**Kick-off: greenhouse vegetable picking robot**

Our crews pick tomatoes under contract, and evening shifts are hard to staff. We want a self-driving greenhouse robot that cuts whole tomato trusses and carries them to the row's end. We will build five a year for our own use and repair them on site with hand tools. It is a middle-priced machine: good bought units are welcome where they save work, but money spent on looks is wasted.

**The crop**
- Trusses weigh up to 1.5 kg, on stalks 3 to 7 mm thick.
- They hang 0.6 to 1.3 m above the floor and 0.6 to 0.7 m beside the path's centre line. One side per pass is enough.
- We need a truss every 20 s, and room for 5 kg of fruit between emptyings.

**The path**
- Soft soil and concrete, with hoses and clods up to 40 mm high. Mean ground pressure must stay below 15 kPa.
- Nothing may be wider than 0.85 m, longer than 1.8 m or, packed for the van, higher than 1.3 m. The tail lift takes 200 kg.
- It turns round on a headland 2.2 m wide, and travels at 0.4 m/s or more.
- The air is damp, 5 to 35 °C, with drips, leaves and sticky sap. Nobody hoses it down.

**Power and interfaces**
- Three hours' work per charge, from our 24 V, 10 A chargers.
- It carries our standard 19 inch monitor, 430 × 265 mm with VESA 100 holes, readable by someone walking behind.

**People**
- Pickers work in the same rows. A touch at either end must stop the machine, and a stop control must be within reach from both sides.
- No raised part may fall when power fails. A stopped machine must still be movable by hand.

The designer's answer:

**Soil, hoses and a 2.2 m headland**

I size everything for 200 kg, the tail lift's limit. Four tyres that each press on about 100 × 100 mm of soil give 1,962 N / 0.04 m² = 49 kPa, over three times the limit. Two rubber tracks, 150 mm wide with 864 mm on the ground, give 1,962 / (2 × 0.15 × 0.864) = 7.6 kPa. They also turn on the spot, so I take tracks, 480 mm apart.

Turning on the spot sets the drive. At friction 0.6 each track must pull 0.6 × 1,962 × 0.864 / (4 × 0.48) = 530 N. At the sprocket's 130 mm pitch radius that is 69 N m. On grippy concrete, at friction 1, it is 115 N m. A 400 W gearmotor of 80:1 gives 1.27 × 80 × 0.85 = 86 N m continuously and 160 N m at peak. At 3,000 rpm the cart does 0.51 m/s.

If one wheel on a side rides up on a hose, it may carry that side's whole 981 N. Its axle then bends at the chassis with 981 N × 82 mm = 80 N m. The axle's 32 mm collar stays tight there while its M16 nut pulls with more than about 10 kN, well within what C45 steel bears. The track's lugs would pack the sprocket with soil, so windows beside each pocket let them push it out.

The chassis is welded S235: two 5 mm laser-cut sides, square tubes across, and a tray low down for two 12 V, 40 Ah batteries. A 6 mm aluminium deck closes it at 400 mm.

**Reaching a truss without a tall column**

A vertical slide would be simple to control. But 0.7 m of travel up to 1.3 m, plus half a carriage, makes a column of about 1.4 m, too tall for the van. A jointed arm folds. I give it four axes: waist, shoulder, elbow and wrist, the last three parallel so that the hand can stay level.

The shoulder sits at 695 mm, between the lowest and highest truss. Links of 415 and 400 mm follow, and 228 mm from wrist to grip. For the farthest high truss, with the hand level, the wrist must stand 767 mm from the shoulder, and 815 is available. For the lowest near one the elbow bends 124° of its 135°.

Stretched out level with 1.5 kg, and with link masses that I estimate at 6.1, 2.3 and 1.1 kg, the joints must hold:

- shoulder: 9.81 × (1.5 × 1.04 + 1.1 × 0.93 + 2.3 × 0.66 + 6.1 × 0.22) = 53 N m, against 60 rated and 110 peak;
- elbow: 9.81 × (1.5 × 0.63 + 1.1 × 0.51 + 2.3 × 0.25) = 20 N m, against 28 and 57;
- wrist: 9.81 × (1.5 × 0.23 + 1.1 × 0.11) = 4.6 N m, against 12 and 30.

The waist lifts nothing. It swings about 4 kg m², and reaching 60°/s in 0.2 s takes 21 N m for the arm alone, against 24 rated and 70 peak.

Strain wave gears suit this: they are flat, and their own crossed roller bearing carries the link. A shoulder motor straight on its gear gives only 0.48 × 120 × 0.7 = 40 N m, too little. A 2:1 toothed belt doubles that and lets the motor lie across the arm instead of standing out from the joint. Elbow and wrist follow the same scheme. These three motors have spring brakes, so the arm stays up without power. A dowel in a groove stops each joint 3° past its range.

The upper arm is two 8 mm plates, 60 mm apart, with motors and gears between and through them. The forearm is a 50 × 2 mm tube. At the elbow's peak of 57 N m it sees 57,000 / 3,070 = 19 MPa across its screw holes; it is sized for stiffness and room for a cable.

**Hold first, then cut**

Pulling a truss off tears the plant, and a separate cutter needs another drive at the arm's end. I let one stroke do both jobs. A sprung, toothed shoe in each finger takes the stalk, then a blade above closes on an acetal anvil. At 5 mm of stalk each shoe presses with 37 N (25 N preload, plus 2.4 mm at 5 N/mm). At friction 0.3 the pair holds 22 N against the truss's 15. At 3 mm it still holds 19 N.

A small electric screw drive would need no air, but it puts motor and gearing at the end of a metre of arm. A 20 mm air cylinder weighs about 130 g and pulls 0.6 MPa × 264 mm² = 158 N. The compressor and receiver ride on the cart. The cylinder draws a pin along slanted slots in two jaws, and their leverage grows as they shut. I estimate 112 N at the blade with an 8 mm gap and 179 N at 4 mm, but there only 140 N at the shoes' far end. An 8 mm stalk needs about 95 N and the shoes 35 N: a thin margin, so the force is to be measured. Jaws, frame and rollers are 420 stainless steel with hardened tracks, since sap and grit will get in.

**Where the eyes, the fruit and the people go**

The wire basket hangs at the front, then come the electronics cabinet, the arm and, at the rear, the monitor facing back. Two cameras look across the cart from its left, 455 mm apart for depth. The rear one stands beyond the deck's edge, so both masts rise from a beam on two legs. Both hoods point forward. Turned back, the rear one would reach 138 mm past its bumper and touch a person or a wall first, and that wouldn't stop the cart. They end 331 mm left of the centre line, about where the track guards do; 86 mm longer, they would stand 102 mm outside the bumpers' ends. A third camera on the wrist watches the cut, and a fourth at the deck's front follows a guide line laid on the floor.

A foam safety bumper spans each end. From 0.51 m/s, with 70 ms of delay and friction 0.6, the cart stops in 36 + 22 = 58 mm, and the foam gives 70. Bumpers and two stop buttons, one on each side of the cart, cut torque and supply through a two-channel relay. Held buttons release the brakes, one arm joint at a time or both tracks together, so the cart can be pushed clear.

**Five a year, repaired in a greenhouse**

No tooling pays at five a year. Flat pieces are laser-cut and bent, frames are sawn from T-slot profile, joints are turned or milled from 6061. The curved covers are sintered from PA12 powder, because a mould would cost more than all of them.

Three motor leads run in one sleeve from a connector on the deck to the arm, then inside it; each ends in a keyed plug. The grommets are split, so a lead can be drawn out with its plug on. Air tubes and the wrist camera's lead run outside, the tubes with a free loop at the wrist.

Assembly goes upward: chassis and tracks, batteries and power parts, deck, cabinet, then the waist built on the bench. The shoulder is closed between its cheeks, and upper arm, forearm and gripper follow. Masts and basket come last. The batteries slide out through a front hatch once their leads and the fuse holder are off and their straps are undone from below.

**Check against the brief**

- Size: 667 mm wide, about 1,500 long and 1,120 high with the arm folded, where 850, 1,800 and 1,300 are allowed. Met.
- Headland: the bumpers' corners sweep a circle of 1.62 m of the 2.2, but tracks slip on soil; to be tested.
- Self-driving: it needs a guide line that its camera can see; on muddy soil that is to be tested.
- Mass: my budget is 145 kg, but a tally of pieces comes nearer 166. Both are under 200; to be weighed.
- Ground pressure 7.6 kPa of the 15 allowed, speed limited to 0.4 m/s forward: met. On soft soil the 10 mm treads may sink in. Sprocket guards that hung 49 mm above the floor would then leave 39 mm, too little for 40 mm hoses, so they end at 59 mm and leave 49. On concrete hoses pass; on soft soil it is to be tested.
- Reach and 1.5 kg payload: met, with 767 of 815 mm and 53 of the shoulder's 60 N m. Grip on wet stalks and the cut itself: to be tested.
- Fruit: the basket is sized for 60 N, about 6 kg. At 165 mm deep it would hold only about 9.5 litres level with its rim, or just under 5 kg if trusses pack at 0.5 kg per litre. So it is 195 mm deep, which adds 1.5 litres and makes 5.5 kg. The guide camera still sees under it: the lowest wire is 454 mm above the floor, the top of the lens 428. To be tested; loose tomatoes under about 68 mm can escape at its open corners, which each need another wire.
- A truss every 20 s: arm moves take about 2 s each way and the jaws under 1 s. The rest is for vision; to be tested.
- Three hours: 960 Wh, 80% used, allows 256 W on average. Electronics, valves, fan and compressor can take 170 W of it; the drives' share, and what lead batteries give at 5 °C in three hours, are to be worked out and tested. The socket takes 24 V at 10 A: met.
- Damp, sap and heat: leads are sealed at the deck and the fan is filtered; to be tested.
- Monitor: it fits its stand, but stands upright with its centre only 551 mm above the floor. A walker looks steeply down on it, so the stand must lean it back; reading it while walking is to be tested.
- Stop on touch: at the front the sum above leaves only 12 mm of foam, and wet ground may give less friction, so the drives are limited to the brief's 0.4 m/s: at friction 0.3 that takes 28 + 27 = 55 mm. To be tested, and so is the rear, at 0.15 m/s, once its bumper stands farther out (see below). Missed for a touch from the side in a turn on the spot. Stop buttons on both sides, 80 and 46 mm inside the deck's edges: met.
- Power failure and moving by hand: the brakes hold the three lifting joints through their belts. Their holding torque, and the force that pushes the cart against its 80:1 gears, are to be tested. With flat batteries the track brakes release only while a charger is plugged in. That is a miss; one hand lever that can be reached from outside, and springs back, must free both. They lie deep in the power bay, so the way of its cables is to be worked out.
- Site repair: met for whole units, which are screwed on and plugged in. Missed for pressed bearings and the forearm tube, which is glued in a jig; they need the workshop. So crews carry ready-glued forearms and parts with their bearings in, to swap on site. The forearm's elbow screws lie inside its tube; turning them with a long ball-ended key from the wrist end is to be tried. Cost: not costed; a priced parts list is to be made.

Some weak spots remain. The rear hood's back lies only 18 mm inside the bumper's face, so reverse is limited to 0.15 m/s, which at friction 0.3 takes 10.5 + 3.8 = 14 mm. That leaves 4 mm for the strip to switch. The rear stop knob stands 5 mm past that face, and a push on it stops the cart only after the same 14 mm. So the rear bumper must stand at least 5 + 14 = 19 mm farther out, plus its switching travel. In a turn on the spot the bumpers' ends, 0.81 m from the centre, move 3.4 times as fast as the tracks, which run 0.24 m from it; so there the tracks are limited to 0.05 m/s. The ends meet a person from the side, where their switching strips may not feel it. That is a miss: the strips must also feel at the ends, with at least 12 + 5 = 17 mm of give. The rear hood stands 16 mm farther out than the bumper's end and would touch first, so each end must reach 16 + 17 = 33 mm farther out. That makes the bumpers 696 mm long and their circle about 1.7 m, for which path and headland leave room. How the foam carries the strips round is to be worked out. At the highest trusses the wrist bends down about 30° and hides the jaws from its own camera, which needs a place on the hand. A stop vents the cylinder, so a held truss may drop; a valve circuit that holds it, yet frees a caught finger, is to be worked out. The waist has no brake and can drift on a slope, perhaps against a picker. That is a miss; it needs a braked motor and a release button. With a 30 mm brake the motor would still end 12 mm above the deck, but the way of the button's leads through the full cabinet is to be worked out. Only software keeps the arm clear of masts and monitor; its limits must be proved. Nothing stops the arm or its blade when they touch a picker; what senses people in their reach must be chosen before release. Evening work needs light, and the model has no lamps; the buyer must say what light there is.

The bumpers' switching ends, the hand lever for the track brakes, and the waist's brake with its button are not in the model that follows, nor are the speed limits and the other changes named above. It can't be released without them.

design.py (build123d, millimetres) builds the pieces and their assembly, and ends with product, the parts list, where each made piece names the folder of its shop programs. Part 1 of 5:

FILE: design.py
"""Tracked greenhouse picking robot: cart, cabinet, basket, camera masts and a four-axis arm with a cutting gripper."""

from contextlib import contextmanager
from math import asin, atan2, cos, degrees, hypot, pi, radians, sin, sqrt, tan

from build123d import *


UP, DOWN, RIGHT, LEFT, BACK, FRONT = (0, 0, 1), (0, 0, -1), (1, 0, 0), (-1, 0, 0), (0, 1, 0), (0, -1, 0)
CUT = Mode.SUBTRACT


def polar(r, angle, x=0, y=0):
    return x + r * cos(radians(angle)), y + r * sin(radians(angle))


def ring(pcd, count, start=0):
    return [polar(pcd / 2, start + 360 * k / count) for k in range(count)]


def grid(xs, ys):
    return [(x, y) for x in xs for y in ys]


def both(v):
    return -v, v


def level(points, z):
    return [(x, y, z) for x, y in points]


# ---- Standard sizes
PITCH = {2.5: 0.45, 3: 0.5, 4: 0.7, 5: 0.8, 6: 1, 8: 1.25, 10: 1.5, 16: 2}
FINE_PITCH = 0.5  # M5 x 0.5, of barrel switches
CLEARANCE = {2.5: 2.9, 3: 3.4, 4: 4.5, 5: 5.5, 6: 6.6, 8: 9, 16: 16.5}
COUNTERBORE = {2.5: 5, 3: 6.2, 4: 8, 5: 10, 6: 11, 8: 15}
CAP, BUTTON, SUNK, HEX = "ISO4762", "ISO7380", "ISO10642", "ISO4017"
BEARINGS = {"686": (6, 8.2, 13, 5), "688": (8, 10.6, 16, 5), "6801": (12, 14.9, 21, 5), "6805": (25, 28.8, 37, 7), "6004": (20, 27, 42, 12)}  # bore, inner ring, outside, width
# T-slot profiles 2020 and 4040: slot, lip, room, room's depth, floor, floor's depth, core hole
SLOTS = {20: (6.2, 1.8, 11, 3.3, 5.4, 6.1, 4.2), 40: (8.2, 4.3, 20, 7, 9.6, 12.2, 6.8)}
LEAD_IN, PRESS, BEARING_FIT = 0.5, 0.02, 0.008  # interference of pins, and of ball bearings (k5, N7)
LOCK_WASHERS = {3: (8.2, 0.6), 4: (10.2, 0.9)}  # NF E 25-511: diameter, thickness when flat
PANEL_HOLE = 22.5  # 22 mm push buttons, IEC 60947-5-1

# ---- Running gear
# The track keeps its length at its cords, so they lie on the sprocket's pitch circle.
LUG_PITCH, TEETH, CORD = 48, 17, 5
PITCH_R = TEETH * LUG_PITCH / (2 * pi)
WHEEL_R = PITCH_R - CORD
BAND, TREAD, TRACK_W, TRACK_X = 12, 10, 150, 240
LUG_W, LUG_ROOT, LUG_TIP, LUG_H, POCKET_L, POCKET_DEPTH = 36, 18, 8, 14, 22, 26
RELIEF_DEPTHS = (8, 27)  # below the rim: the lugs press soil and leaves out of each pocket, through a window in either disc
SPROCKET_W, DISC_T = 40, 6  # a disc on each side of every hub and sprocket carries the band and guides its lugs
WHEEL_W = SPROCKET_W + 2 * DISC_T
AXLE_Z, DRIVE_Y, WHEEL_STEP = WHEEL_R + BAND + TREAD, 380, 6 * LUG_PITCH
AXLE_YS = [DRIVE_Y - k * WHEEL_STEP for k in (1, 2, 3)]
SPOKES, SPOKE_W, SPOKE_RS, HUB_D, HUB_PILOT = 6, 14, (44, 90), 82, 50
DISC_SPOKE_ROOT = 34  # a disc's spokes widen toward the hub, for the lugs push its rim sideways in a turn
DISC_SCREWS = [polar(34, angle) for angle in (90, 215, 325)]  # unevenly spaced, so that a disc goes on only with its windows over the pockets
AXLE_NECK, AXLE_FLATS = 22, 17
DRIVE_SHAFT, KEY_W, GEARBOX_HOLES = 30, 8, ring(90, 4, 45)

# ---- Chassis
DECK, DECK_T, TUBE, SIDE_X, SIDE_T = 400, 6, 30, 145, 5
CHASSIS_FRONT, CHASSIS_REAR, CHASSIS_LOW, CHASSIS_TOP = -540, 505, 85, DECK - DECK_T - TUBE
OUTRIGGER_YS, OUTRIGGER_L, DECK_BOLT_X, BOSS_D, OUTRIGGER_TAB = (-200, -10, 265, 455), 620, 235, 18, (10, 6)
CROSS_TUBE_YS = [-400, *AXLE_YS, 462]  # one under each pair of axles takes their moment
AXLE_PAD_HALF, AXLE_PAD_T, TENSION, LUG, LUG_DEPTH = 45, 8, 12, 20, 16
TRAY_Z, TRAY_T, TRAY_FRONT, TRAY_REAR = CHASSIS_LOW + TUBE, 4, CROSS_TUBE_YS[0] - TUBE / 2, 155
BATTERY, BATTERY_YS, STRAP_X, STRAP_T, BATTERY_STOP = (197, 165, 170), (-291, -100), 116, 3, (25, 10, 80)
BATTERY_PAD, STRAP_GAP = (50, 28, 5), 3.5  # the foam strip's drop at each side, width and thickness; the strap squeezes it by 30%
LUG_X, BAY_TOP = SIDE_X - LUG / 2, DECK - DECK_T - 1
REAR_T, REAR_KNOBS, REAR_SCREWS = 5, grid(both(45), (225,)), grid(both(LUG_X), (135, 335))
# The power bay is shut by the tray and a pan below, a cover on each side, the rear plate, and a hatch in front of the batteries and the main fuse.
# The hatch runs in under the deck's drip edge, where a sponge strip seals it, and its slope laps over the side covers.
HATCH_T, HATCH_KNEE, HATCH_TOP_Y, HATCH_LIP, HATCH_LAP, HATCH_SCREWS = 1.5, 305, -325, 22, 6, grid(both(LUG_X), (200, 255))
HATCH_SEAL, SEAL_GAP = (15, 5), 3.5  # width and thickness; the deck squeezes it by 30%
HATCH_TOP = DECK - DECK_T - SEAL_GAP - HATCH_T / 2
PAN_T, PAN_FRONT, PAN_SCREWS = 1.5, 95, grid(both(LUG_X), (125, 490))
SIDE_COVER_T, SIDE_COVER_LOW, SIDE_COVER_SCREWS = 1, 187, [(-400, 228)] + grid((-247, 27, 267, 475), (205, 345))
# A safety bumper spans both tracks at each end. It gives 70 mm; from 0.51 m/s the cart stops in 58, with 70 ms for relays and brakes and friction 0.6.
BUMPER, BUMPER_Z, BUMPER_SCREW_XS = (630, 100, 60), 99, (-250, 0, 250)  # length, depth and height
CARRIER, CARRIER_T, CARRIER_YS, HORN_TOP = 40, 4, (-696, 596), CHASSIS_LOW + TUBE  # an angle on two horns of the chassis; its face
CARRIER_HOLES = grid(both(SIDE_X + SIDE_T + LUG / 2), (-22,))
BUMPER_LEAD_X, BUMPER_LEAD_ZS, LEAD_NOTCH = 140, (124, 170), 7  # the leads come in by a notch in the hatch and one in the rear plate
LOOSE_HOLE, WIDE_WASHER = 12, (8.4, 23, 0, 4)  # M8 screws in these take up the 2 mm by which the weldment strays; a washer DIN 6340 bridges each

# ---- Deck
DECK_HALF, DECK_FRONT, DECK_REAR, DECK_CORNER = 325, -340, 525, (70, 90)
GROMMET_HOLE, DECK_GROMMETS = 30, {"signals": (-100, -41), "power": (60, -41), "arm": (-20, -41)}  # inside the cabinet
# Outside it the leads pass the deck in sealing entries: the place of each, and the places and diameters of its leads
CABLE_ENTRIES = {
    "Arm entry": ((-118, 192), [(*p, d) for p, d in zip(ring(13, 4), (4, 4, 3, 3))]),
    "Mast entry": ((-118, 140), [(0, -7, 5), (0, 0, 5), (0, 7, 4)]),
    "Monitor entry": ((100, 488), [(0, 0, 6)]),
    "Valve entry": ((-128, 24), [(0, 0, 6)] + [(*p, d) for p, d in zip(ring(17, 6, 30), (3, 4, 4, 4, 4, 3))]),
    "Camera entry": ((0, -262), [(0, 0, 4)]),
}
# The arm's three leads part at a rectangular connector of size 16 B, behind the cabinet
ARM_SOCKET_AT, ARM_SOCKET, ARM_PLUG_H, ARM_SOCKET_WAY, ARM_SOCKET_HOLES = (-25, 200), (93, 43, 28), 48, (86, 35), grid(both(51.5), both(16))
ANTENNA, RECEIVER, GUIDE_CAMERA, STAND_Y, STAND_T = (-160, 424), (278, 200), (0, -300), 520, 5
STAND_HOLES, GUIDE_HOLES = grid(both(25), (492,)), grid(both(16), (0,))
RECEIVER_D, RECEIVER_L, RECEIVER_AXIS, GAUGE_AT, COCK_AT, DRAIN_AT = 64, 320, 38, 130, -75, -100
RECEIVER_HOLES = grid((0,), both(RECEIVER_L / 2 + 10))
SKIRT_Y, SKIRT_T, SKIRT_DROP, SKIRT_HOLES = 360, 3, 335, grid((-20,), both(55))
STRUT_YS, STRUT_Z, STRUT_AF = (236, 545), 100, 17  # two struts hold each guard off its track: one between sprocket and wheel, one behind the track
STRUT_L = DECK_HALF - SKIRT_T - SIDE_X - SIDE_T

# ---- Cabinet and basket
RAIL, FRAME_HALF, CABINET_L, RAIL_TOP, RAIL_L, PANEL_T = 20, 212, 240, 648, 595, 1.5
RAIL_Z, RAIL_X, POST_H = RAIL_TOP - RAIL / 2, FRAME_HALF - RAIL / 2, RAIL_TOP - RAIL - DECK
CROSS_YS, POST_YS = (-10, -120, -230, -362, -585), (-30, -210)
PANEL_XS, PANEL_FOOT_HOLES, SIDE_SCREW_ZS = (-174, 0, 174), grid(both(120), (13,)), (30, 200)
FAN_AT, FAN_HOLES, FILTER_T, STOP_AT = (-15, 150), grid(both(35.75), both(35.75)), 6, (0, 165)
RELEASE_BUTTONS = grid((55,), (140, 172, 204))  # for the brakes of shoulder, elbow and wrist
TRACK_RELEASE = (-55, 204)  # one more, for the brakes of both tracks
BASKET_Y, BASKET_HALF, BASKET_DEPTH, BASKET_TAPER, HOOP_DROP = -473.5, (194, 95), 195, 19, 130
RIM_D, HOOP_D, WIRE_D, RIM_R, WIRE_R, WIRE_STEP, LONG_WIRE_YS = 5, 4, 3, 40, 12, 31, range(-52, 53, 26)
BOARD, BOARD_AT, BOARD_HOLES, BOARD_LIFT = (70, 100), (100, -125), grid(both(30), both(45)), 10
BOARD_TERMINALS = [(-26, 25), (-26, -15), (26, 25), (26, 0)]  # supply, inputs, valve, fan

COMPRESSOR_Y = 112  # its screws pass behind a cross tube
# Bought boxes with two ears: width, length, height, what carries them, and (x, y, turn) of each
BOXES = {
    "Computer": (60, 150, 150, "deck", [(-150, -125, 0)]),
    "Motion controller": (32, 110, 110, "deck", [(-95, -130, 0)]),
    "Arm drive": (26, 110, 90, "deck", [(x, -130, 0) for x in (-56, -23, 10, 43)]),
    "Converter": (26, 100, 60, "deck", [(152, -130, 0)]),
    "Safety relay": (20, 100, 100, "deck", [(178, -130, 0)]),
    "Fuse block": (24, 90, 50, "deck", [(117, -206, 90)]),
    "Bumper relay": (20, 70, 80, "deck", [(-20, -208.5, 90)]),
    "Air valve": (20, 70, 30, "deck", [(-60, 30, 90)]),
    "Dump valve": (24, 50, 50, "deck", [(35, 30, 90)]),
    "Air regulator": (40, 50, 90, "deck", [(125, 30, 90)]),
    "Compressor": (80, 140, 110, "tray", [(-25, COMPRESSOR_Y, 90)]),
    "Contactor": (46, 56, 64, "tray", [(88, 99, 0), (-12, 40, 90)]),
    "Precharge unit": (30, 40, 40, "tray", [(-90, 38, 0)]),
    "Negative bar": (22, 50, 28, "tray", [(85, 24, 90)]),
    "Fuse holder": (22, 50, 28, "tray", [(114, -349, 0)]),
    "Travel drive": (26, 110, 90, "rear", [(0, 285, 90), (0, 325, 90)]),
}

# ---- Masts and cameras
MAST, MAST_X, MAST_YS, LEG_YS = 40, -279, (150, 605), (158, 485)
BEAM_FRONT, BEAM_REAR, BEAM_Z, MAST_TOPS = 85, 670, 678, (992, 974)
LEG_H = BEAM_Z - MAST / 2 - DECK
HEAD_W, HEAD_DROP, HEAD_LEG, HEAD_T, HEAD_SCREW_DROPS = 96, 108, 80, 8, (35, 76)
HEAD_HOLES = [(-38, 38), (38, 38), (0, -10)]
FLOOR_T, FLOOR_XS, FLOOR_YS, HOOD_XS, HOOD_T = 3, (-50, 120), (-118, 73), (-52, 109), 1.5
HOOD_PATH = [(-96, 0.75), (-120, 0.75), (-232, 72), (-88, 118), (72, 108), (72, 0.75), (48, 0.75)]  # across the hood, from its mast
HOOD_HOLES = grid(both(65), (-105, 57))
HOOD_MID = sum(HOOD_XS) / 2
CAMERA_X, CAMERA_HOLES, SLED = 75, grid((-20, -6), (0,)), (45, 40, 30)
CAMERA_LEAD, LEAD_GROMMET, VENT_PLUG_AT, VENT_PLUG_D = (CAMERA_X - 12, 37), 14, (0, -78), 30
STOP_BOX, STOP_BOX_Z, STOP_BOX_HOLES, STOP_KNOB_X, RESET_X = (90, 40, 44), 810, grid(both(52), (0,)), 20, -25  # behind the far mast, beside the monitor
CORNERS = {"Rail corner": (20, 18, 3, 12, 4), "Mast corner": (38, 32, 4, 22, 6), "Foot corner": (28, 32, 4, 17, 6)}  # leg, width, wall, hole, screw
MONITOR, MONITOR_Z, VESA = (430, 265), 551, grid(both(50), both(50))  # VESA 100

WAIST_Y, SHOULDER_Z, UPPER_L, FORE_L, HAND_L = 360, 695, 415, 400, 260
WAIST_TURN, UPPER_RISE, ELBOW_BEND, WRIST_LIFT = -34, 52, 45, 21
WAIST_RANGE, SHOULDER_RANGE, ELBOW_RANGE, WRIST_RANGE = (-150, 150), (-120, 0), (0, 135), (-90, 90)
OVERRUN = 3
# Hard stops, a dowel in a groove, sized for the drive's peak torque: radius, the pin's angle, diameter and length, the joint's range
STOPS = {"Waist": (57, 180, 6, 12, WAIST_RANGE), "Shoulder": (43, 270, 8, 14, SHOULDER_RANGE), "Elbow": (26, 180, 8, 14, ELBOW_RANGE), "Wrist": (26, 180, 6, 12, WRIST_RANGE)}
STOP_DEPTH, STOP_PLAY = 4, 0.75

# Strain wave units: outside, length, output flange, housing's bolt circle and screw, flange's bolt circle and screw
GEARS = {25: (85, 37, 62, 77, 4, 44, 5), 20: (70, 30, 51, 62, 4, 36, 4), 17: (62, 26, 44, 55, 3, 30, 4)}
GEAR_PILOT, FLANGE_PILOT, SHAFT_D, SHAFT_FLAT = 1.5, 3, 8, 3.2
# A wave generator's hub, measured from the gear's mounting face: where it begins, where it ends in each size, and its flat
WAVE_HUB, WAVE_HUB_ENDS, WAVE_FLAT = 4, {25: 14, 20: 18, 17: 14}, (5.5, 12.5)
# Each input shaft is located by its 688 bearing, and each link by its gear's crossed roller bearing; the 686, 6805 and 6801 slide in their seats, this far each way
END_FLOAT, SLIP = 0.5, 0.01
SPACER_L, SHOULDER_SPACER_L = GEARS[20][1] - WAVE_HUB_ENDS[20] + END_FLOAT, WAVE_HUB + END_FLOAT
# Servo motors: diameter, length, brake, shaft's length and diameter, pilot, bolt circle, screw
MOTORS = {"Waist": (42, 75, 0, 21.8, 8, 22, 32, 4), "Shoulder": (52, 110, 40, 29.8, 8, 22, 32, 4),
          "Elbow": (42, 75, 30, 17.8, 8, 22, 32, 4), "Wrist": (32, 58, 20, 18.8, 6, 16, 24, 3)}
ENCODER_L = 18
# Each motor has one round keyed socket for phases, brake, encoder and home switch, as wide as its plug: angled on its tail, or at the wrist on its side
TAIL_SOCKET, SIDE_SOCKET = (18, 15, 17.5), (10, 12, 21.5)  # length, diameter and height; length, diameter and distance from the motor's axis
# Belts 3GT, 9 wide, 18 to 36 teeth: they bear 180 N, and the shoulder's peak torque pulls with 102 N
BELT_CENTRES = {"Shoulder": 109, "Elbow": 100, "Wrist": 71.5}
PULLEY_TEETH, PULLEY_HUB, PULLEY_W = (18, 36), 7, 12
# Belt covers: radius, height, screws' place along and across, screw; motor plates: toward the joint, away from it, half width, thickness, slots along and across, screw
BELT_COVERS = {"Shoulder": (28, 58, 70, 21.5, 3), "Elbow": (28, 25, 52, 21.5, 3), "Wrist": (23, 24, 42, 18.2, 2.5)}
COVER_SCREWS = {"Shoulder": (28.5, 35), "Elbow": (17.5, 25), "Wrist": (17, 25)}  # height of the seat, length
MOTOR_PLATES = {"Shoulder": (20, 26, 40, 4, (0, 17), 34, 4), "Elbow": (26, 20, 40, 4, (0, -17), 34, 4), "Wrist": (16, 16, 30, 3, (8, -8), 26.1, 3)}

# ---- Waist
FOOT_D, FOOT_T, BARREL_D, FOOT_H, FOOT_HOLES, FOOT_DOWELS = 170, 10, 124, 72, ring(150, 6), ring(150, 2, 90)
NECK_D, NECK_BORE, NECK_H, NECK_FLANGE, NECK_HOLES = 100, 84, 78, 8, ring(92, 6)
DRUM_D, DRUM_H, DRUM_FLOOR, DRUM_HOLES, SEAL = 128, 62, 12, ring(116, 6), (80, 100, 10)
DRUM_Z = DECK + FOOT_H + NECK_H
TABLE_R, TABLE_T, TABLE_Z, TABLE_PILOT = 72, 26, DRUM_Z + DRUM_H + 2, 30
FLAG_R, FLAG_ANGLE, FLAG_L, WAIST_PIN_SEAT = 75, -22, 10, 7

# ---- Shoulder and upper arm
CHEEK_Y, CHEEK_T, CHEEK_R, CHEEK_SCREW_XS, CHEEK_DOWEL_XS = 40, 10, 53, both(22), both(42)
CHEEK_DROP = SHOULDER_Z - TABLE_Z
HUB_CAP_HOLES = [polar(21, 215), polar(10.5, 35)]
CLIP_AT, CLIP_TILT = (-45, -48), 65
SHOULDER_R, SHOULDER_NOSE = 50, 79
NOSE_SCREWS, NOSE_DOWELS = grid((58, 71), both(31)), {-1: grid((60,), both(12)), 1: grid((68,), both(9))}  # near and far dowels differ, so that the plates cannot be swapped
ARM_Y, PLATE_T, ARM_HALF, SKIN_T, WEB_T = 30, 8, 41, 1, 3
SKIN_Y = ARM_Y + PLATE_T + SKIN_T
PLATE_WINDOWS = [(162, 218), (228, 262)]
WEB_XS, WEB_SCREW_XS = (46, 320), (140, 223, 290)
WEB_HOLE, TRUNK_D, CABLE_ENTRY = 172, 18, 25
NEAR_LEAD_HOLES, FAR_LEAD_HOLES, PLUG_HOLE = grid((147,), both(10.5)), [(280, 0), (352, 8)], 16  # they pass the plugs of the elbow's lead and the wrist's
VENT_COVER, VENT_SCREWS, VENT_PITCH = (106, 70, 121), grid((141,), both(26)) + grid((85,), both(29)), (10.5, 11)
DRIVER_HOLE = 6.5  # through the far side, so that the vented cover goes on and comes off over its wiring
ELBOW_COVER = (102, 62, 110, 30)  # length, width, height, and height toward the elbow
ELBOW_COVER_SCREWS = grid((UPPER_L - 117, UPPER_L - 66), both(35))

# ---- Elbow, forearm and wrist
ELBOW_R, ELBOW_HALF, ELBOW_NOSE, ELBOW_ROOM, ELBOW_CAP_T, ELBOW_CAP_HOLES = 41, 29, 47, 64, 6, ring(73, 4, 45)
TUBE_D, TUBE_BORE, PLUG_L, PLUG_FLOOR, PLUG_HOLES, TUBE_SCREW_AT = 50, 46, 40, 5, ring(29, 4, 45), 16
PLUG_DOWELS, PLUG_DOWEL_SEAT, PLUG_BORE, ELBOW_WAY_Z = ring(29, 2), 6, 22, 5.5
WRIST_Y, WRIST_R, WRIST_HALF, WRIST_BACK, WRIST_BLOCK_T, WRIST_FLANGE, WRIST_NOSE = 24, 34, 30, 104, 12, 3, 42
TUBE_L = FORE_L - ELBOW_NOSE - WRIST_BACK - WRIST_FLANGE
BLOCK_X, BLOCK_SCREW_ZS, ROOF_SCREW_YS, ROOF_T = WRIST_BLOCK_T / 2 - WRIST_BACK, both(17), both(19), 2
BLOCK_DOWEL_ZS, SWITCH_LEAD_HOLE, SWITCH_GROMMET, WRIST_COVER_H = both(8), (-46, 17), 8, 38
# The camera stands on the near edge of the roof, and looks past guide post and air fittings; the arm comes up to a stalk with its wrist level or lifted.
WRIST_CAMERA, WRIST_CAMERA_AT, WRIST_LENS_Z, WRIST_CAMERA_HOLES = (36, 24, 21), (-77, -21), 14, grid(both(8), (0,))
WRIST_COVER_SCREWS = grid((-BELT_CENTRES["Wrist"],), both(25))

# ---- Gripper
LINK_D, LINK_NECK, LINK_SPIGOT, LINK_HOLES, LINK_DOWELS = 34, 16, 14, grid(both(7.5), both(7.5)), ring(16, 2)
BODY, BODY_POCKET, BODY_BORE, POST_X, POST_H_GUIDE = 32, 26, 22, 65, 17
# Compact cylinder of 20 mm bore: 34 square, 19.5 longer than its stroke, holes at 24
CYLINDER, CYLINDER_XS, STROKE, PORT_XS, TIE_HOLES = 34, (108, 152.5), 25, (113.5, 147), [(12, 12), (-12, -12)]
FRAME_HALF_W, FRAME_NARROW, FRAME_HALF_H, FRAME_BASE, FRAME_GAP, FRAME_WAIST = 14, 8, 13, 4, 8.3, 186
# Each jaw opens 22.6 degrees: 21 mm between the shoes at the tool point, 34 mm between the tips.
# At 0.6 MPa the cylinder pulls with 158 N. The blade meets its anvil after 22 mm of the stroke; the last 3 mm take up play and wear.
# The slider's pin runs on rollers. With friction 0.15 in them and in the pivot, the blade gets 112 N at a gap of 8 mm, 139 N at 6 and 179 N at 4, and there 140 N at the shoes' far end.
# The cut is longest half way through a stalk; an 8 mm stalk takes about 95 N there, and the shoes 35 N.
BORE, ROD, CLOSING, PIVOT_X, PIVOT_D, PIN_D, PIN_OPEN, SLOT_OFFSET, TOOL_POINT = 20, 8, 22, 203, 5, 4, 11, 6, 25
ROLLER_D, ROLLER_L, ROLLER_ZS, ROLLER_SLOT, SLIDER_R = 8, 4, (4.2, 8.6), 8.2, 4.5  # one roller in each jaw, one in each cheek of the frame
SLOT_SLOPE = degrees(asin(SLOT_OFFSET / (PIN_OPEN + CLOSING)))
JAW_OPEN = degrees(asin(SLOT_OFFSET / PIN_OPEN)) - SLOT_SLOPE
TAIL_R, JAW_NECK, JAW_HUB, PIVOT_PLAY, GREASE_AT = 7.5, (-5, 7), 5.5, 0.03, (1, 4.1)
FINGER_XS, FINGER_YS, FINGER_HALF, BLADE_HOLES, TIP_HOLES, TIP_SEAT = (8, 43), (6, 17), 11, grid((16, 34), (12.5,)), grid((11.5,), both(4)), 4.5
# A toothed shoe slides in a pocket of each finger, and holds the stalk under the cut. Its two springs press with 25 N, and with 45 N on an 8 mm stalk.
# A 5 mm stalk gets 37 N: at friction 0.3, without the bite of the teeth, the two shoes hold 22 N against the 15 N of a full truss.
SHOE_POCKET, SHOE_YS, SHOE_PLAY, SHOE_TRAVEL, SHOE_PIN, SHOE_PIN_Y = (28, 14, 3.1), (0.1, 11), 0.1, 4, (2.5, 20), 8.5  # the pocket's length, height and corners
TOOTH_PITCH, TOOTH_DEPTH, TOOTH_COUNT = 2, 0.9, 6
SPRING_D, SPRING_WIRE, SPRING_COILS, SPRING_FREE, SPRING_SEAT, SPRING_XS = 7, 0.8, 6, 18, 2, [TOOL_POINT + x for x in both(8.5)]  # 2.5 N/mm
POCKET_FLOOR = SHOE_YS[1] + SHOE_TRAVEL
SPRING_L = POCKET_FLOOR - SPRING_SEAT
# The edge lies in the blade's top face, half way up the anvil. It stands 8 mm out from its finger, and the anvil lies back from its shoe to match.
BLADE_T, ANVIL_T, BLADE_REACH = 1.5, 3, 2
GUARD_XS, GUARD_HALF, GUARD_T, GUARD_HOLES = (161, 193), 22.5, 1.5, grid((168, 181), (-10,))


# ---- Features that the pieces share
def block(x0, x1, y0, y1, z0, z1, mode=Mode.ADD):
    with Locations(((x0 + x1) / 2, (y0 + y1) / 2, (z0 + z1) / 2)):
        Box(abs(x1 - x0), abs(y1 - y0), abs(z1 - z0), mode=mode)


def disc(d, z0, z1, points=((0, 0),), mode=Mode.ADD):
    with Locations(*level(points, (z0 + z1) / 2)):
        Cylinder(d / 2, abs(z1 - z0), mode=mode)


def rod(d, start, way, length, mode=Mode.ADD):
    with Locations(Plane(start, z_dir=way)):
        Cylinder(d / 2, length, align=(Align.CENTER, Align.CENTER, Align.MIN), mode=mode)


def outline(points, r=0):
    """A closed sketch through points, with its corners rounded to r."""
    with BuildSketch() as sketch:
        with BuildLine():
            Polyline(*points, close=True)
        make_face()
        if r:
            fillet(sketch.vertices(), r)
    return sketch.sketch


def oblong(x0, x1, y0, y1, r=0):
    return outline([(x0, y0), (x1, y0), (x1, y1), (x0, y1)], r)


def stadium(x0, x1, r, y=0):
    with BuildSketch() as sketch:
        with Locations(((x0 + x1) / 2, y)):
            SlotCenterToCenter(abs(x1 - x0), 2 * r)
    return sketch.sketch


def cheeked(a, ra, b, rb):
    """Two circles and the tangents between them."""
    along = degrees(atan2(b[1] - a[1], b[0] - a[0]))
    side = 90 - degrees(asin((ra - rb) / hypot(b[0] - a[0], b[1] - a[1])))
    with BuildSketch() as sketch:
        with BuildLine():
            first = ThreePointArc(polar(ra, along + side, *a), polar(ra, along + 180, *a), polar(ra, along - side, *a))
            second = ThreePointArc(polar(rb, along - side, *b), polar(rb, along, *b), polar(rb, along + side, *b))
            Line(first @ 1, second @ 0)
            Line(second @ 1, first @ 0)
        make_face()
    return sketch.sketch


def prism(sketch, z0, z1, mode=Mode.ADD, plane=Plane.XY):
    extrude(plane.offset(z0) * sketch, z1 - z0, dir=plane.z_dir, mode=mode)


def turned(profile, mode=Mode.ADD):
    """Revolves (radius, z) points about z."""
    revolve(Plane.XZ * outline(profile), Axis.Z, mode=mode)


def spigot(d, z0, z1):
    """A milled journal with a lead-in."""
    turned([(0, z0), (d / 2, z0), (d / 2, z1 - LEAD_IN), (d / 2 - LEAD_IN, z1), (0, z1)])


def holes(kind, size, mouths, depth, way=DOWN, head=0):
    """plain, drilled (to a point), reamed, seat (bored, with a lead-in): size is the diameter. clear, sunk, counterbored (head deep), tapped, fine (tapped), blind (tapped): size is the metric thread."""
    r = (CLEARANCE[size] if kind in ("clear", "sunk", "counterbored") else size) / 2
    wall = [(r, 0), (r, depth), (0, depth)]
    if kind == "sunk":
        wall[:1] = [(1.12 * size, 0), (r, 1.12 * size - r)]
    elif kind == "counterbored":
        wall[:1] = [(COUNTERBORE[size] / 2, 0), (COUNTERBORE[size] / 2, head), (r, head)]
    elif kind == "seat":
        wall[:1] = [(r + LEAD_IN, 0), (r, LEAD_IN)]
    elif kind == "drilled":
        wall[2] = (0, depth + 0.6 * r)
    elif kind in ("blind", "reamed"):
        core, bottom = (r - PITCH[size] / 2, depth + 2 * PITCH[size]) if kind == "blind" else (r - 0.05, depth + 1.2)
        wall[2:] = [(core, depth), (core, bottom), (0, bottom + 0.6 * core)]
    tool = Solid.revolve(Face(Wire.make_polygon([(0, 0, 0)] + [(x, 0, z) for x, z in wall])), 360, Axis.Z)
    with Locations(*[Plane(mouth, z_dir=way) for mouth in mouths]):
        add(tool, mode=CUT)


def folded(path, t, r, y0, y1):
    """Sheet of thickness t along the (x, z) middle line path, bent to inside radius r, from y0 to y1."""
    headings = [atan2(b[1] - a[1], b[0] - a[0]) for a, b in zip(path, path[1:])]
    turns = [0] + [(b - a + pi) % (2 * pi) - pi for a, b in zip(headings, headings[1:])] + [0]
    corners = [(polar(s * t / 2 / cos(turn / 2), degrees(heading + turn / 2) + 90, *p), turn and (r if turn * s > 0 else r + t))
               for s in (1, -1) for p, heading, turn in list(zip(path, headings[:1] + headings, turns))[::s]]
    with BuildSketch() as section:
        add(outline([p for p, _ in corners]))
        for p, radius in corners:
            if radius:
                fillet(section.vertices().sort_by_distance((*p, 0))[0], radius)
    prism(section.sketch, -y1, -y0, plane=Plane.XZ)


def slot_outline(size):
    slot, lip, room, deep, floor, depth, _ = SLOTS[size]
    h = size / 2
    half = [(floor / 2, h - depth), (room / 2, h - deep), (room / 2, h - lip), (slot / 2, h - lip), (slot / 2, h), (h - size / 40, h)]
    side = [(-x, y) for x, y in half[::-1]] + half
    return [p for a, b in ((1, 0), (0, 1), (-1, 0), (0, -1)) for p in [(a * x + b * y, a * y - b * x) for x, y in side]]


def slot_voids(size):
    return [[(x + u, y + v) for u, v in ((-2.5, -2.5), (2.5, -2.5), (2.5, 2.5), (-2.5, 2.5))] for x, y in grid(both(15), both(15))] if size == 40 else []


def profile(size, length):
    """T-slot profile along z."""
    with BuildSketch() as section:
        add(outline(slot_outline(size)))
        Circle(SLOTS[size][-1] / 2, mode=CUT)
        for void in slot_voids(size):
            add(outline(void), mode=CUT)
    prism(section.sketch, 0, length)


def box_tube(w, h, wall, r, length):
    prism(oblong(*both(w / 2), *both(h / 2), r), 0, length)
    prism(oblong(*both(w / 2 - wall), *both(h / 2 - wall), max(r - wall, 0)), 0, length, CUT)


def stop_groove(joint, z):
    """The arc in which a stop pin runs; it ends just beyond the joint's range."""
    r, pin_angle, d, _, span = STOPS[joint]
    beyond = OVERRUN - degrees(STOP_PLAY / r)
    with BuildSketch() as sketch:
        with BuildLine():
            arc = CenterArc((0, 0), r, pin_angle - span[1] - beyond, span[1] - span[0] + 2 * beyond)
        SlotArc(arc.edge(), d + 2 * STOP_PLAY)
    prism(sketch.sketch, z - STOP_DEPTH, z, CUT)


def stop_spot(joint, turn=0, x=0):
    """Where the stop pin stands; the home switch is half a turn from it."""
    return polar(STOPS[joint][0], STOPS[joint][1] + turn, x)


def home_spot(joint):
    """Where the magnet sits, so that it passes its switch in the middle of the range."""
    return stop_spot(joint, 180 - sum(STOPS[joint][4]) / 2)


def gear_holes(size):
    return ring(GEARS[size][3], 6)


def flange_holes(size):
    return ring(GEARS[size][5], 6, 30)


def motor_holes(joint):
    return ring(MOTORS[joint][6], 4, 45)


def gear_top(size, inner):
    """How far the output flange stands past the arm's middle plane, for a plate whose inner face is inner from it."""
    return GEARS[size][1] - GEAR_PILOT - inner


def plate_screws(joint, motor_x, toward):
    """The screws of a motor plate, whose joint lies on the side toward."""
    _, _, _, _, along, across, _ = MOTOR_PLATES[joint]
    return grid([motor_x - toward * a for a in along], both(across))


def cover_screws(joint, axis_x, toward):
    return grid((axis_x + toward * BELT_COVERS[joint][2],), both(BELT_COVERS[joint][3]))


def ear_holes(name, place=(0, 0, 0)):
    x, y, turn = place
    return [polar(BOXES[name][1] / 2 + 6, turn + a, x, y) for a in both(90)]


def box_holes(carrier):
    return [p for name, unit in BOXES.items() if unit[3] == carrier for place in unit[4] for p in ear_holes(name, place)]


def shifted(points, x, y):
    return [(x + u, y + v) for u, v in points]


SHOULDER_MOTOR_X, ELBOW_MOTOR_X, WRIST_MOTOR_X = BELT_CENTRES["Shoulder"], UPPER_L - BELT_CENTRES["Elbow"], -BELT_CENTRES["Wrist"]
DECK_BOLTS, STRAP_SCREWS = grid(both(DECK_BOLT_X), OUTRIGGER_YS), grid(both(STRAP_X), BATTERY_YS)
PANEL_FEET = [(x, y) for x, v in PANEL_FOOT_HOLES for y in (-v, v - CABINET_L)]
FOOT_CORNER_HOLES = grid((MAST_X - MAST / 2 - CORNERS["Foot corner"][3],), LEG_YS)


# ---- Chassis and running gear
def make_chassis_side():
    front, rear, beside = CARRIER_YS[0] + 2 * CARRIER_T, CARRIER_YS[1] - 2 * CARRIER_T, TUBE / 2 + 0.3
    with BuildPart() as side:
        prism(outline([(front, CHASSIS_LOW), (rear, CHASSIS_LOW), (rear, HORN_TOP), (CHASSIS_REAR + 30, HORN_TOP), (CHASSIS_REAR, HORN_TOP + 20), (CHASSIS_REAR, CHASSIS_TOP),
                       (-260, CHASSIS_TOP), (CHASSIS_FRONT, 205), (CHASSIS_FRONT, HORN_TOP + 20), (front + CARRIER, HORN_TOP), (front, HORN_TOP)], 2), 0, SIDE_T)
        for y, s in grid(OUTRIGGER_YS, both(1)):
            block(y + s * beside, y + s * (beside + OUTRIGGER_TAB[0]), CHASSIS_TOP, CHASSIS_TOP + OUTRIGGER_TAB[1], 0, SIDE_T)  # they locate the outriggers for welding
        for y0, y1, z0 in ((-230, 10, 195), (45, 250, 195), (285, 465, 230)):
            prism(oblong(y0, y1, z0, CHASSIS_TOP - 30, 20), 0, SIDE_T, CUT)
        prism(outline([(-385, 195), (-265, 195), (-265, 325), (-385, 260)], 12), 0, SIDE_T, CUT)
        prism(stadium(AXLE_YS[2] - TENSION, AXLE_YS[2] + TENSION, CLEARANCE[16] / 2, AXLE_Z), 0, SIDE_T, CUT)
        holes("clear", 16, level(grid(AXLE_YS[:2], (AXLE_Z,)), SIDE_T), SIDE_T)
        holes("plain", 60.4, [(DRIVE_Y, AXLE_Z, SIDE_T)], SIDE_T)
        holes("clear", 8, level(shifted(GEARBOX_HOLES, DRIVE_Y, AXLE_Z), SIDE_T), SIDE_T)
        holes("tapped", 4, level(SIDE_COVER_SCREWS, SIDE_T), SIDE_T)
        holes("tapped", 8, level(grid(STRUT_YS, (STRUT_Z,)), SIDE_T), SIDE_T)
    return side.part


def make_side_cover():
    lip, under = HATCH_TOP_Y + HATCH_LIP + 1, HATCH_TOP - 2
    with BuildPart() as cover:
        prism(outline([(TRAY_FRONT, SIDE_COVER_LOW), (CHASSIS_REAR, SIDE_COVER_LOW), (CHASSIS_REAR, BAY_TOP), (lip, BAY_TOP), (lip, under), (HATCH_TOP_Y, under),
                       (TRAY_FRONT, HATCH_KNEE - 1.5)], 1.5), 0, SIDE_COVER_T)
        for y in OUTRIGGER_YS:
            prism(oblong(y - TUBE / 2 - 3, y + TUBE / 2 + 3, CHASSIS_TOP - 3, DECK, 3), 0, SIDE_COVER_T, CUT)
        prism(oblong(ANTENNA[1] - 12, OUTRIGGER_YS[3], BAY_TOP - 27, DECK, 3), 0, SIDE_COVER_T, CUT)  # for the antenna's nut and lead
        holes("clear", 4, level(SIDE_COVER_SCREWS, SIDE_COVER_T), SIDE_COVER_T)
    return cover.part


HATCH_HALF = SIDE_X + SIDE_T + SIDE_COVER_T + HATCH_LAP


def make_battery_hatch():
    """x runs along the cart; below its knee it fits between the chassis sides."""
    t, face = HATCH_T, TRAY_FRONT - HATCH_T / 2
    with BuildPart() as hatch:
        folded([(face, CHASSIS_LOW), (face, HATCH_KNEE), (HATCH_TOP_Y, HATCH_TOP), (HATCH_TOP_Y + HATCH_LIP, HATCH_TOP)], t, t, *both(HATCH_HALF))
        for s in both(1):
            block(TRAY_FRONT - t, TRAY_FRONT, s * (SIDE_X - 1), s * HATCH_HALF, CHASSIS_LOW, HATCH_KNEE - 15, CUT)
        prism(stadium(BUMPER_LEAD_X, HATCH_HALF, LEAD_NOTCH / 2, BUMPER_LEAD_ZS[0]), TRAY_FRONT - t, TRAY_FRONT, CUT, Plane.YZ)
        holes("clear", 8, [(TRAY_FRONT - t, x, z) for x, z in HATCH_SCREWS], t, RIGHT)
    return hatch.part


CARRIER_SECTION = [(0, CARRIER_T), (-CARRIER, CARRIER_T), (-CARRIER, 0), (-CARRIER_T, 0), (-CARRIER_T, CARRIER_T - CARRIER), (0, CARRIER_T - CARRIER)]


def make_bumper_carrier():
    """Its face lies at y = 0, and it rests on z = 0."""
    with BuildPart() as carrier:
        prism(outline(CARRIER_SECTION), *both(BUMPER[0] / 2), plane=Plane.YZ)
        holes("plain", LOOSE_HOLE, level(CARRIER_HOLES, CARRIER_T), CARRIER_T)
        holes("clear", 6, [(x, 0, BUMPER_Z - HORN_TOP) for x in BUMPER_SCREW_XS], CARRIER_T, FRONT)
    return carrier.part


def make_guard_strut():
    with BuildPart() as strut:
        hexagon(STRUT_AF, 0, STRUT_L)
        holes("blind", 8, [(0, 0, 0)], 15, UP)
        holes("blind", 8, [(0, 0, STRUT_L)], 15)
    return strut.part


def make_belly_pan():
    with BuildPart() as pan:
        prism(oblong(*both(SIDE_X + SIDE_T), PAN_FRONT, CHASSIS_REAR, 3), 0, PAN_T)
        holes("clear", 8, level(PAN_SCREWS, PAN_T), PAN_T)
        holes("plain", 6, [(0, DRIVE_Y, PAN_T)], PAN_T)  # drain
    return pan.part


def make_axle_pad():
    """The axle's flats run in its slot, so that the axle doesn't turn with its nut."""
    with BuildPart() as pad:
        prism(oblong(*both(AXLE_PAD_HALF), CHASSIS_LOW + 3 - AXLE_Z, 35, 6), 0, AXLE_PAD_T)
        prism(stadium(*both(TENSION + 5), AXLE_FLATS / 2 + 0.2), 0, AXLE_PAD_T, CUT)
    return pad.part


def make_outrigger():
    with BuildPart() as tube:
        box_tube(TUBE, TUBE, 2, 3, OUTRIGGER_L)
        holes("plain", BOSS_D + 0.1, [(0, TUBE / 2, OUTRIGGER_L / 2 + x) for x in both(DECK_BOLT_X)], TUBE, FRONT)
    return tube.part


def make_deck_boss():
    """Welded through an outrigger, and then drilled and tapped for a screw of the deck, up to 3 mm off its centre."""
    with BuildPart() as boss:
        disc(BOSS_D, 0, TUBE)
        holes("blind", 6, [(0, 0, TUBE)], 17)
    return boss.part


def make_cross_tube():
    with BuildPart() as tube:
        box_tube(TUBE, TUBE, 2, 3, 2 * SIDE_X)
        holes("plain", 4, [(0, -TUBE / 2, SIDE_X)], 3, BACK)  # vent
    return tube.part


def make_tray():
    with BuildPart() as tray:
        prism(oblong(*both(SIDE_X - 1), TRAY_FRONT, TRAY_REAR, 4), 0, TRAY_T)
        holes("clear", 5, level(STRAP_SCREWS, TRAY_T), TRAY_T)
        holes("tapped", 4, level(box_holes("tray"), TRAY_T), TRAY_T)
    return tray.part


def make_rear_plate():
    with BuildPart() as plate:
        prism(oblong(*both(SIDE_X - 1), CHASSIS_LOW + 1, BAY_TOP, 3), 0, REAR_T)
        for x in (-70, 0, 70):
            prism(stadium(x - 25, x + 25, 3, BAY_TOP - 15), 0, REAR_T, CUT)  # vents, under the deck's edge
        prism(stadium(-SIDE_X, -BUMPER_LEAD_X, LEAD_NOTCH / 2, BUMPER_LEAD_ZS[1]), 0, REAR_T, CUT)
        holes("clear", 8, level(REAR_SCREWS, REAR_T), REAR_T)
        holes("plain", PANEL_HOLE, level(REAR_KNOBS, REAR_T), REAR_T)
        holes("tapped", 4, level(box_holes("rear"), REAR_T), REAR_T)
    return plate.part


def make_arm_pad():
    half = (OUTRIGGER_YS[3] - OUTRIGGER_YS[2] - TUBE) / 2
    with BuildPart() as pad:
        prism(oblong(*both(90), *both(half), 3), -8, 0)
        holes("plain", 60, [(0, 0, 0)], 8)
        holes("tapped", 8, level(FOOT_HOLES, 0), 8)
    return pad.part


def make_tapped_lug():
    """For the tracks' tension bolts, and the screws of hatch, pan, rear plate and bumpers."""
    with BuildPart() as lug:
        block(*both(LUG / 2), *both(LUG / 2), 0, LUG_DEPTH)
        holes("tapped", 8, [(0, 0, LUG_DEPTH)], LUG_DEPTH)
    return lug.part


def make_battery_stop():
    """Welded at its two ends only, so that the batteries lie against its sides."""
    w, h, length = BATTERY_STOP
    with BuildPart() as stop:
        block(*both(w / 2), 0, h, *both(length / 2))
    return stop.part


def make_battery_strap():
    t = STRAP_T
    x, h = BATTERY[0] / 2 + STRAP_GAP + t / 2, BATTERY[2] + STRAP_GAP + t / 2
    with BuildPart() as strap:
        folded([(-STRAP_X - 8, t / 2), (-x, t / 2), (-x, h), (x, h), (x, t / 2), (STRAP_X + 8, t / 2)], t, t, *both(15))
        holes("tapped", 5, level(grid(both(STRAP_X), (0,)), 0), t, UP)
    return strap.part


AXLE_X = SIDE_X + SIDE_T + AXLE_PAD_T
WHEEL_IN = TRACK_X - WHEEL_W / 2 - AXLE_X


def make_stub_axle():
    end, c, r, neck = WHEEL_IN + WHEEL_W - 0.5, 1, AXLE_NECK / 2, 1 - AXLE_PAD_T
    with BuildPart() as axle:
        turned([(0, -36), (6.5, -36), (8, -34.5), (8, neck), (r - 0.5, neck), (r, neck + 0.5), (r, 0), (16, 0), (16, 22), (13, 28), (13, WHEEL_IN),
                (10, WHEEL_IN), (10, end - c), (10 - c, end), (0, end)])
        for s in both(1):
            block(*both(r), s * AXLE_FLATS / 2, s * r, neck, 0, CUT)
        holes("blind", 8, [(0, 0, end)], 18)
    return axle.part


def make_axle_sleeve():
    length = WHEEL_W - 2 * BEARINGS["6004"][3]
    with BuildPart() as sleeve:
        turned([(10.7, 0), (13, 0), (13, length), (10.7, length), (10.2, length - LEAD_IN), (10.2, LEAD_IN)])
    return sleeve.part


def make_end_washer(d=26):
    with BuildPart() as washer:
        disc(d, 0, 4)
        holes("clear", 8, [(0, 0, 4)], 4)
    return washer.part


def make_sprocket_washer():
    return make_end_washer(38)


def make_wheel_hub():
    r, p, w, t, c = HUB_D / 2, HUB_PILOT / 2, WHEEL_W, DISC_T, LEAD_IN
    seat, deep = (BEARINGS["6004"][2] - PRESS) / 2, BEARINGS["6004"][3]
    with BuildPart() as hub:
        turned([(seat + c, 0), (p - c, 0), (p, c), (p, t), (r - c, t), (r, t + c), (r, w - t - c), (r - c, w - t), (p, w - t), (p, w - c), (p - c, w),
                (seat + c, w), (seat, w - c), (seat, w - deep), (18, w - deep), (18, deep), (seat, deep), (seat, c)])
        disc_taps(t, w - t)
    return hub.part


def disc_taps(z0, z1):
    holes("blind", 6, level(DISC_SCREWS, z0), 15.5, UP)
    holes("blind", 6, level(DISC_SCREWS, z1), 15.5)


def spoke_windows(t, root=SPOKE_W):
    """root: a spoke's width at the hub."""
    r0, r1 = SPOKE_RS
    flare = (root - SPOKE_W) / (r1 - r0)
    spoke = outline([(x, s * (SPOKE_W + flare * (r1 - x)) / 2) for x, s in ((r0 / 2, -1), (r1 + 1, -1), (r1 + 1, 1), (r0 / 2, 1))])
    with BuildSketch(mode=Mode.PRIVATE) as windows:
        Circle(r1)
        Circle(r0, mode=CUT)
        with PolarLocations(0, SPOKES, 90):
            add(spoke, mode=CUT)
        fillet(windows.vertices(), 8)
    prism(windows.sketch, 0, t, CUT)


def rim_pockets(top, floor, r, t):
    """One for each tooth; top and floor are depths below the rim."""
    with BuildSketch(mode=Mode.PRIVATE) as pockets:
        with PolarLocations(WHEEL_R - (top + floor) / 2, TEETH, 90):
            RectangleRounded(floor - top, POCKET_L, r)
    prism(pockets.sketch, 0, t, CUT)


def make_track_wheel():
    """One of the two discs of a wheel or sprocket."""
    with BuildPart() as wheel:
        disc(2 * WHEEL_R, 0, DISC_T)
        spoke_windows(DISC_T, DISC_SPOKE_ROOT)
        rim_pockets(*RELIEF_DEPTHS, 5, DISC_T)
        holes("plain", HUB_PILOT + 0.3, [(0, 0, DISC_T)], DISC_T)
        holes("sunk", 6, level(DISC_SCREWS, DISC_T), DISC_T)
    return wheel.part


def make_sprocket():
    r, w, bore, c = WHEEL_R, SPROCKET_W, DRIVE_SHAFT / 2 + 0.01, LEAD_IN
    with BuildPart() as sprocket:
        turned([(bore + c, 0), (r - c, 0), (r, c), (r, w - c), (r - c, w), (bore + c, w), (bore, w - c), (bore, c)])
        spoke_windows(w)
        rim_pockets(-10, POCKET_DEPTH, 7, w)
        disc_taps(0, w)
        keyway()
    return sprocket.part


KEYWAY_TO = DRIVE_SHAFT / 2 + 3.3


def keyway():
    block(0, KEYWAY_TO, *both(KEY_W / 2 + 0.01), 0, SPROCKET_W, CUT)  # DIN 6885


# ---- Deck, cabinet and basket
def make_deck():
    x, (dx, dy), t = DECK_HALF, DECK_CORNER, DECK_T
    with BuildPart() as deck:
        prism(outline([(dx - x, DECK_FRONT), (x - dx, DECK_FRONT), (x, DECK_FRONT + dy), (x, DECK_REAR), (-x, DECK_REAR), (-x, DECK_FRONT + dy)], 6), -t, 0)
        holes("sunk", 6, level(DECK_BOLTS, 0), t)
        holes("plain", GROMMET_HOLE, level([*DECK_GROMMETS.values(), *(at for at, _ in CABLE_ENTRIES.values())], 0), t)
        prism(Pos(*ARM_SOCKET_AT) * oblong(*both(ARM_SOCKET_WAY[0] / 2), *both(ARM_SOCKET_WAY[1] / 2), 3), -t, 0, CUT)
        holes("plain", 60, [(0, WAIST_Y, 0)], t)
        holes("plain", 10.5, [(*ANTENNA, 0)], t)
        holes("plain", 26, [(RECEIVER[0], RECEIVER[1] + DRAIN_AT, 0)], t)
        holes("clear", 8, level(shifted(FOOT_HOLES, 0, WAIST_Y) + grid((MAST_X,), LEG_YS), 0), t)
        holes("reamed", 6 - PRESS, level(shifted(FOOT_DOWELS, 0, WAIST_Y), 0), t)
        holes("sunk", 5, level(grid(both(RAIL_X), POST_YS), -t), t, UP)
        holes("tapped", 6, level(STAND_HOLES + FOOT_CORNER_HOLES + shifted(RECEIVER_HOLES, *RECEIVER), 0), t)
        holes("tapped", 5, [(s * (x + u), SKIRT_Y + v, 0) for s in both(1) for u, v in SKIRT_HOLES], t)
        holes("tapped", 4, level(box_holes("deck") + PANEL_FEET + shifted(GUIDE_HOLES, *GUIDE_CAMERA) + shifted(ARM_SOCKET_HOLES, *ARM_SOCKET_AT), 0), t)
        holes("tapped", 3, level(shifted(BOARD_HOLES, *BOARD_AT), 0), t)
    return deck.part


def make_sprocket_guard():
    """Hangs under the deck's edge, which lies at x = 0; its flange fits between two outriggers. It has the struts' holes for either side of the cart."""
    t, neck, top, half, z = SKIRT_T, 78, DECK_REAR - SKIRT_Y, STRUT_YS[1] - SKIRT_Y + 16, STRUT_Z - DECK + DECK_T
    with BuildPart() as guard:
        folded([(-34, -t / 2), (-t / 2, -t / 2), (-t / 2, -SKIRT_DROP)], t, t, *both(half))
        for s in both(1):
            block(-35, 1, s * neck, s * (half + 1), -12, 1, CUT)
            for corner in ([(top, -12), (half + 1, -12), (half + 1, z + 30)], [(half - 25, -SKIRT_DROP - 1), (half + 1, -SKIRT_DROP - 1), (half + 1, 25 - SKIRT_DROP)]):
                prism(outline([(s * y, v) for y, v in corner]), -t - 1, 1, CUT, Plane.YZ)
        holes("clear", 5, level(SKIRT_HOLES, 0), t)
        holes("plain", LOOSE_HOLE, [(0, s * (y - SKIRT_Y), z) for y, s in grid(STRUT_YS, both(1))], t, LEFT)
    return guard.part


def make_post():
    with BuildPart() as post:
        profile(RAIL, POST_H)
        holes("blind", 5, [(0, 0, POST_H)], 14)
        holes("blind", 5, [(0, 0, 0)], 14, UP)
    return post.part


CROSS_L = 2 * (FRAME_HALF - RAIL)

def make_cross_rail():
    with BuildPart() as rail:
        profile(RAIL, CROSS_L)
        holes("blind", 5, [(0, 0, CROSS_L)], 14)
        holes("blind", 5, [(0, 0, 0)], 14, UP)
    return rail.part


def make_right_rail(out=1):
    """Along z toward the basket; y is up, and x points to the cart's right."""
    with BuildPart() as rail:
        profile(RAIL, RAIL_L)
        holes("counterbored", 5, [(out * RAIL / 2, 0, -y) for y in CROSS_YS], RAIL, (-out, 0, 0), SLOTS[RAIL][5])
        holes("counterbored", 5, [(0, RAIL / 2, -y) for y in POST_YS], RAIL, FRONT, SLOTS[RAIL][5])
    return rail.part


def make_left_rail():
    return make_right_rail(-1)


def make_lid():
    x, t = FRAME_HALF + 2.75, PANEL_T
    with BuildPart() as lid:
        folded([(-x, -18), (-x, t / 2), (x, t / 2), (x, -18)], t, t, *both(CABINET_L / 2 + 1))
        holes("clear", 4, [(0, 0, t)], t)
    return lid.part


def make_end_panel():
    """Its face lies at x = 0, its foot points to +x."""
    t, top = PANEL_T, RAIL_TOP - DECK - 3
    with BuildPart() as panel:
        folded([(-t / 2, top), (-t / 2, t / 2), (20, t / 2)], t, t, *both(FRAME_HALF))
        for s in both(1):
            block(-t, 0, s * (FRAME_HALF - RAIL - 0.5), s * FRAME_HALF, POST_H - 0.5, top, CUT)
            block(-t, 20, s * (FRAME_HALF - RAIL - 0.5), s * FRAME_HALF, 0, 6, CUT)
        holes("clear", 4, [(-t, y, RAIL_Z - DECK) for y in PANEL_XS], t, RIGHT)
        holes("clear", 4, [(v, u, t) for u, v in PANEL_FOOT_HOLES], t)
    return panel.part


SIDE_SCREWS = grid([y + CABINET_L / 2 for y in POST_YS], SIDE_SCREW_ZS)


def side_panel():
    prism(oblong(*both(CABINET_L / 2 + PANEL_T), 0.5, RAIL_TOP - DECK - 4, 2), 0, PANEL_T)
    holes("clear", 4, level(SIDE_SCREWS, PANEL_T), PANEL_T)


def make_fan_panel():
    with BuildPart() as panel:
        side_panel()
        holes("clear", 4, level(shifted(FAN_HOLES, *FAN_AT), PANEL_T), PANEL_T)
        for k in range(-3, 4):
            half = round(sqrt(36 ** 2 - (9 * k) ** 2)) - 3
            prism(stadium(FAN_AT[0] - half, FAN_AT[0] + half, 3, FAN_AT[1] + 9 * k), 0, PANEL_T, CUT)
    return panel.part


def make_vent_panel():
    with BuildPart() as panel:
        side_panel()
        holes("plain", PANEL_HOLE, level([STOP_AT, *RELEASE_BUTTONS, TRACK_RELEASE], PANEL_T), PANEL_T)
        for z in range(50, 111, 10):
            prism(stadium(*both(50), 2.5, z), 0, PANEL_T, CUT)
    return panel.part


def wire(d, corners, r):
    with BuildLine() as path:
        FilletPolyline(*corners, radius=r)
    line = path.wire()
    with BuildSketch(Plane(line @ 0, z_dir=line % 0)) as section:
        Circle(d / 2)
    sweep(section.sketch, line)


def loop_corners(x, y):
    """A rectangle of wire whose ends meet in a butt weld."""
    return [(15.1, -y, 0), (x, -y, 0), (x, y, 0), (-x, y, 0), (-x, -y, 0), (14.9, -y, 0)]


BASKET_SLOPE = BASKET_TAPER / BASKET_DEPTH


def wire_corners(half, depth):
    """A U that is welded to the inside of the rim."""
    x = half - (RIM_D + WIRE_D) / 2 * hypot(1, BASKET_SLOPE)
    top, low = x + 2 * BASKET_SLOPE, x - depth * BASKET_SLOPE
    return [(-top, 0, 2), (-low, 0, -depth), (low, 0, -depth), (top, 0, 2)]


def make_basket_rim():
    with BuildPart() as rim:
        wire(RIM_D, loop_corners(*BASKET_HALF), RIM_R)
    return rim.part


def make_basket_hoop():
    inset = HOOP_DROP * BASKET_SLOPE + (RIM_D - HOOP_D) / 2 * hypot(1, BASKET_SLOPE)
    with BuildPart() as hoop:
        wire(HOOP_D, loop_corners(*[h - inset for h in BASKET_HALF]), RIM_R - 10)
    return hoop.part


def make_short_wire():
    with BuildPart() as u:
        wire(WIRE_D, wire_corners(BASKET_HALF[1], BASKET_DEPTH - WIRE_D), WIRE_R)
    return u.part


def make_long_wire():
    with BuildPart() as u:
        wire(WIRE_D, wire_corners(BASKET_HALF[0], BASKET_DEPTH), WIRE_R)
    return u.part


def make_monitor_stand():
    """Its head stands at x = 0, its foot points to -x."""
    t, centre = STAND_T, MONITOR_Z - DECK
    with BuildPart() as stand:
        folded([(-45, t / 2), (t / 2, t / 2), (t / 2, centre + 60)], t, t, *both(60))
        for s in both(1):
            prism(outline([(s * 38, -1), (s * 61, -1), (s * 61, centre - 62), (s * 38, centre - 85)]), -46, t, CUT, Plane.YZ)
        holes("clear", 4, [(0, u, centre + v) for u, v in VESA], t, RIGHT)
        holes("clear", 6, [(y - STAND_Y, x, t) for x, y in STAND_HOLES], t)
    return stand.part


def make_camera_fork():
    with BuildPart() as fork:
        folded([(-31, 48), (-31, 1), (31, 1), (31, 48)], 2, 2, *both(14))
        holes("clear", 4, level(GUIDE_HOLES, 2), 2)
        for s in both(1):
            holes("clear", 4, [(s * 32, 0, 36)], 2, (-s, 0, 0))
    return fork.part


def make_interface_board():
    with BuildPart() as board:
        prism(oblong(*both(BOARD[0] / 2), *both(BOARD[1] / 2)), 0, 1.6)
        holes("plain", 3.2, level(BOARD_HOLES, 1.6), 1.6)
    return board.part


# ---- Masts and camera housings
def make_leg():
    with BuildPart() as leg:
        profile(MAST, LEG_H)
        holes("blind", 8, [(0, 0, LEG_H)], 22)
        holes("blind", 8, [(0, 0, 0)], 22, UP)
    return leg.part


def make_beam():
    with BuildPart() as beam:
        profile(MAST, BEAM_REAR - BEAM_FRONT)
        holes("counterbored", 8, [(0, MAST / 2, BEAM_REAR - y) for y in LEG_YS], MAST, FRONT, SLOTS[MAST][5])
    return beam.part


def make_near_mast(top=MAST_TOPS[0]):
    with BuildPart() as mast:
        profile(MAST, top - BEAM_Z - MAST / 2)
    return mast.part


def make_far_mast():
    return make_near_mast(MAST_TOPS[1])


HEAD_SECTION = [(-MAST / 2 - HEAD_T + y, z) for y, z in ((0, 0), (0, -HEAD_DROP), (HEAD_T, -HEAD_DROP), (HEAD_T, -HEAD_T), (HEAD_LEG, -HEAD_T), (HEAD_LEG, 0))]


def make_head_bracket():
    with BuildPart() as bracket:
        prism(outline(HEAD_SECTION), *both(HEAD_W / 2), plane=Plane.YZ)
        holes("sunk", 8, [(0, HEAD_SECTION[0][0], -drop) for drop in HEAD_SCREW_DROPS], HEAD_T, BACK)
        holes("tapped", 5, level(HEAD_HOLES, 0), HEAD_T)
    return bracket.part


def make_camera_floor():
    with BuildPart() as floor:
        prism(oblong(*FLOOR_XS, *FLOOR_YS, 3), 0, FLOOR_T)
        holes("clear", 5, level(HEAD_HOLES, FLOOR_T), FLOOR_T)
        holes("clear", 3, level(shifted(HOOD_HOLES, HOOD_MID, 0), FLOOR_T), FLOOR_T)
        holes("clear", 4, level(shifted(CAMERA_HOLES, CAMERA_X, 0), FLOOR_T), FLOOR_T)
        holes("plain", LEAD_GROMMET, [(*CAMERA_LEAD, FLOOR_T)], FLOOR_T)
        holes("plain", VENT_PLUG_D, [(*VENT_PLUG_AT, FLOOR_T)], FLOOR_T)
    return floor.part
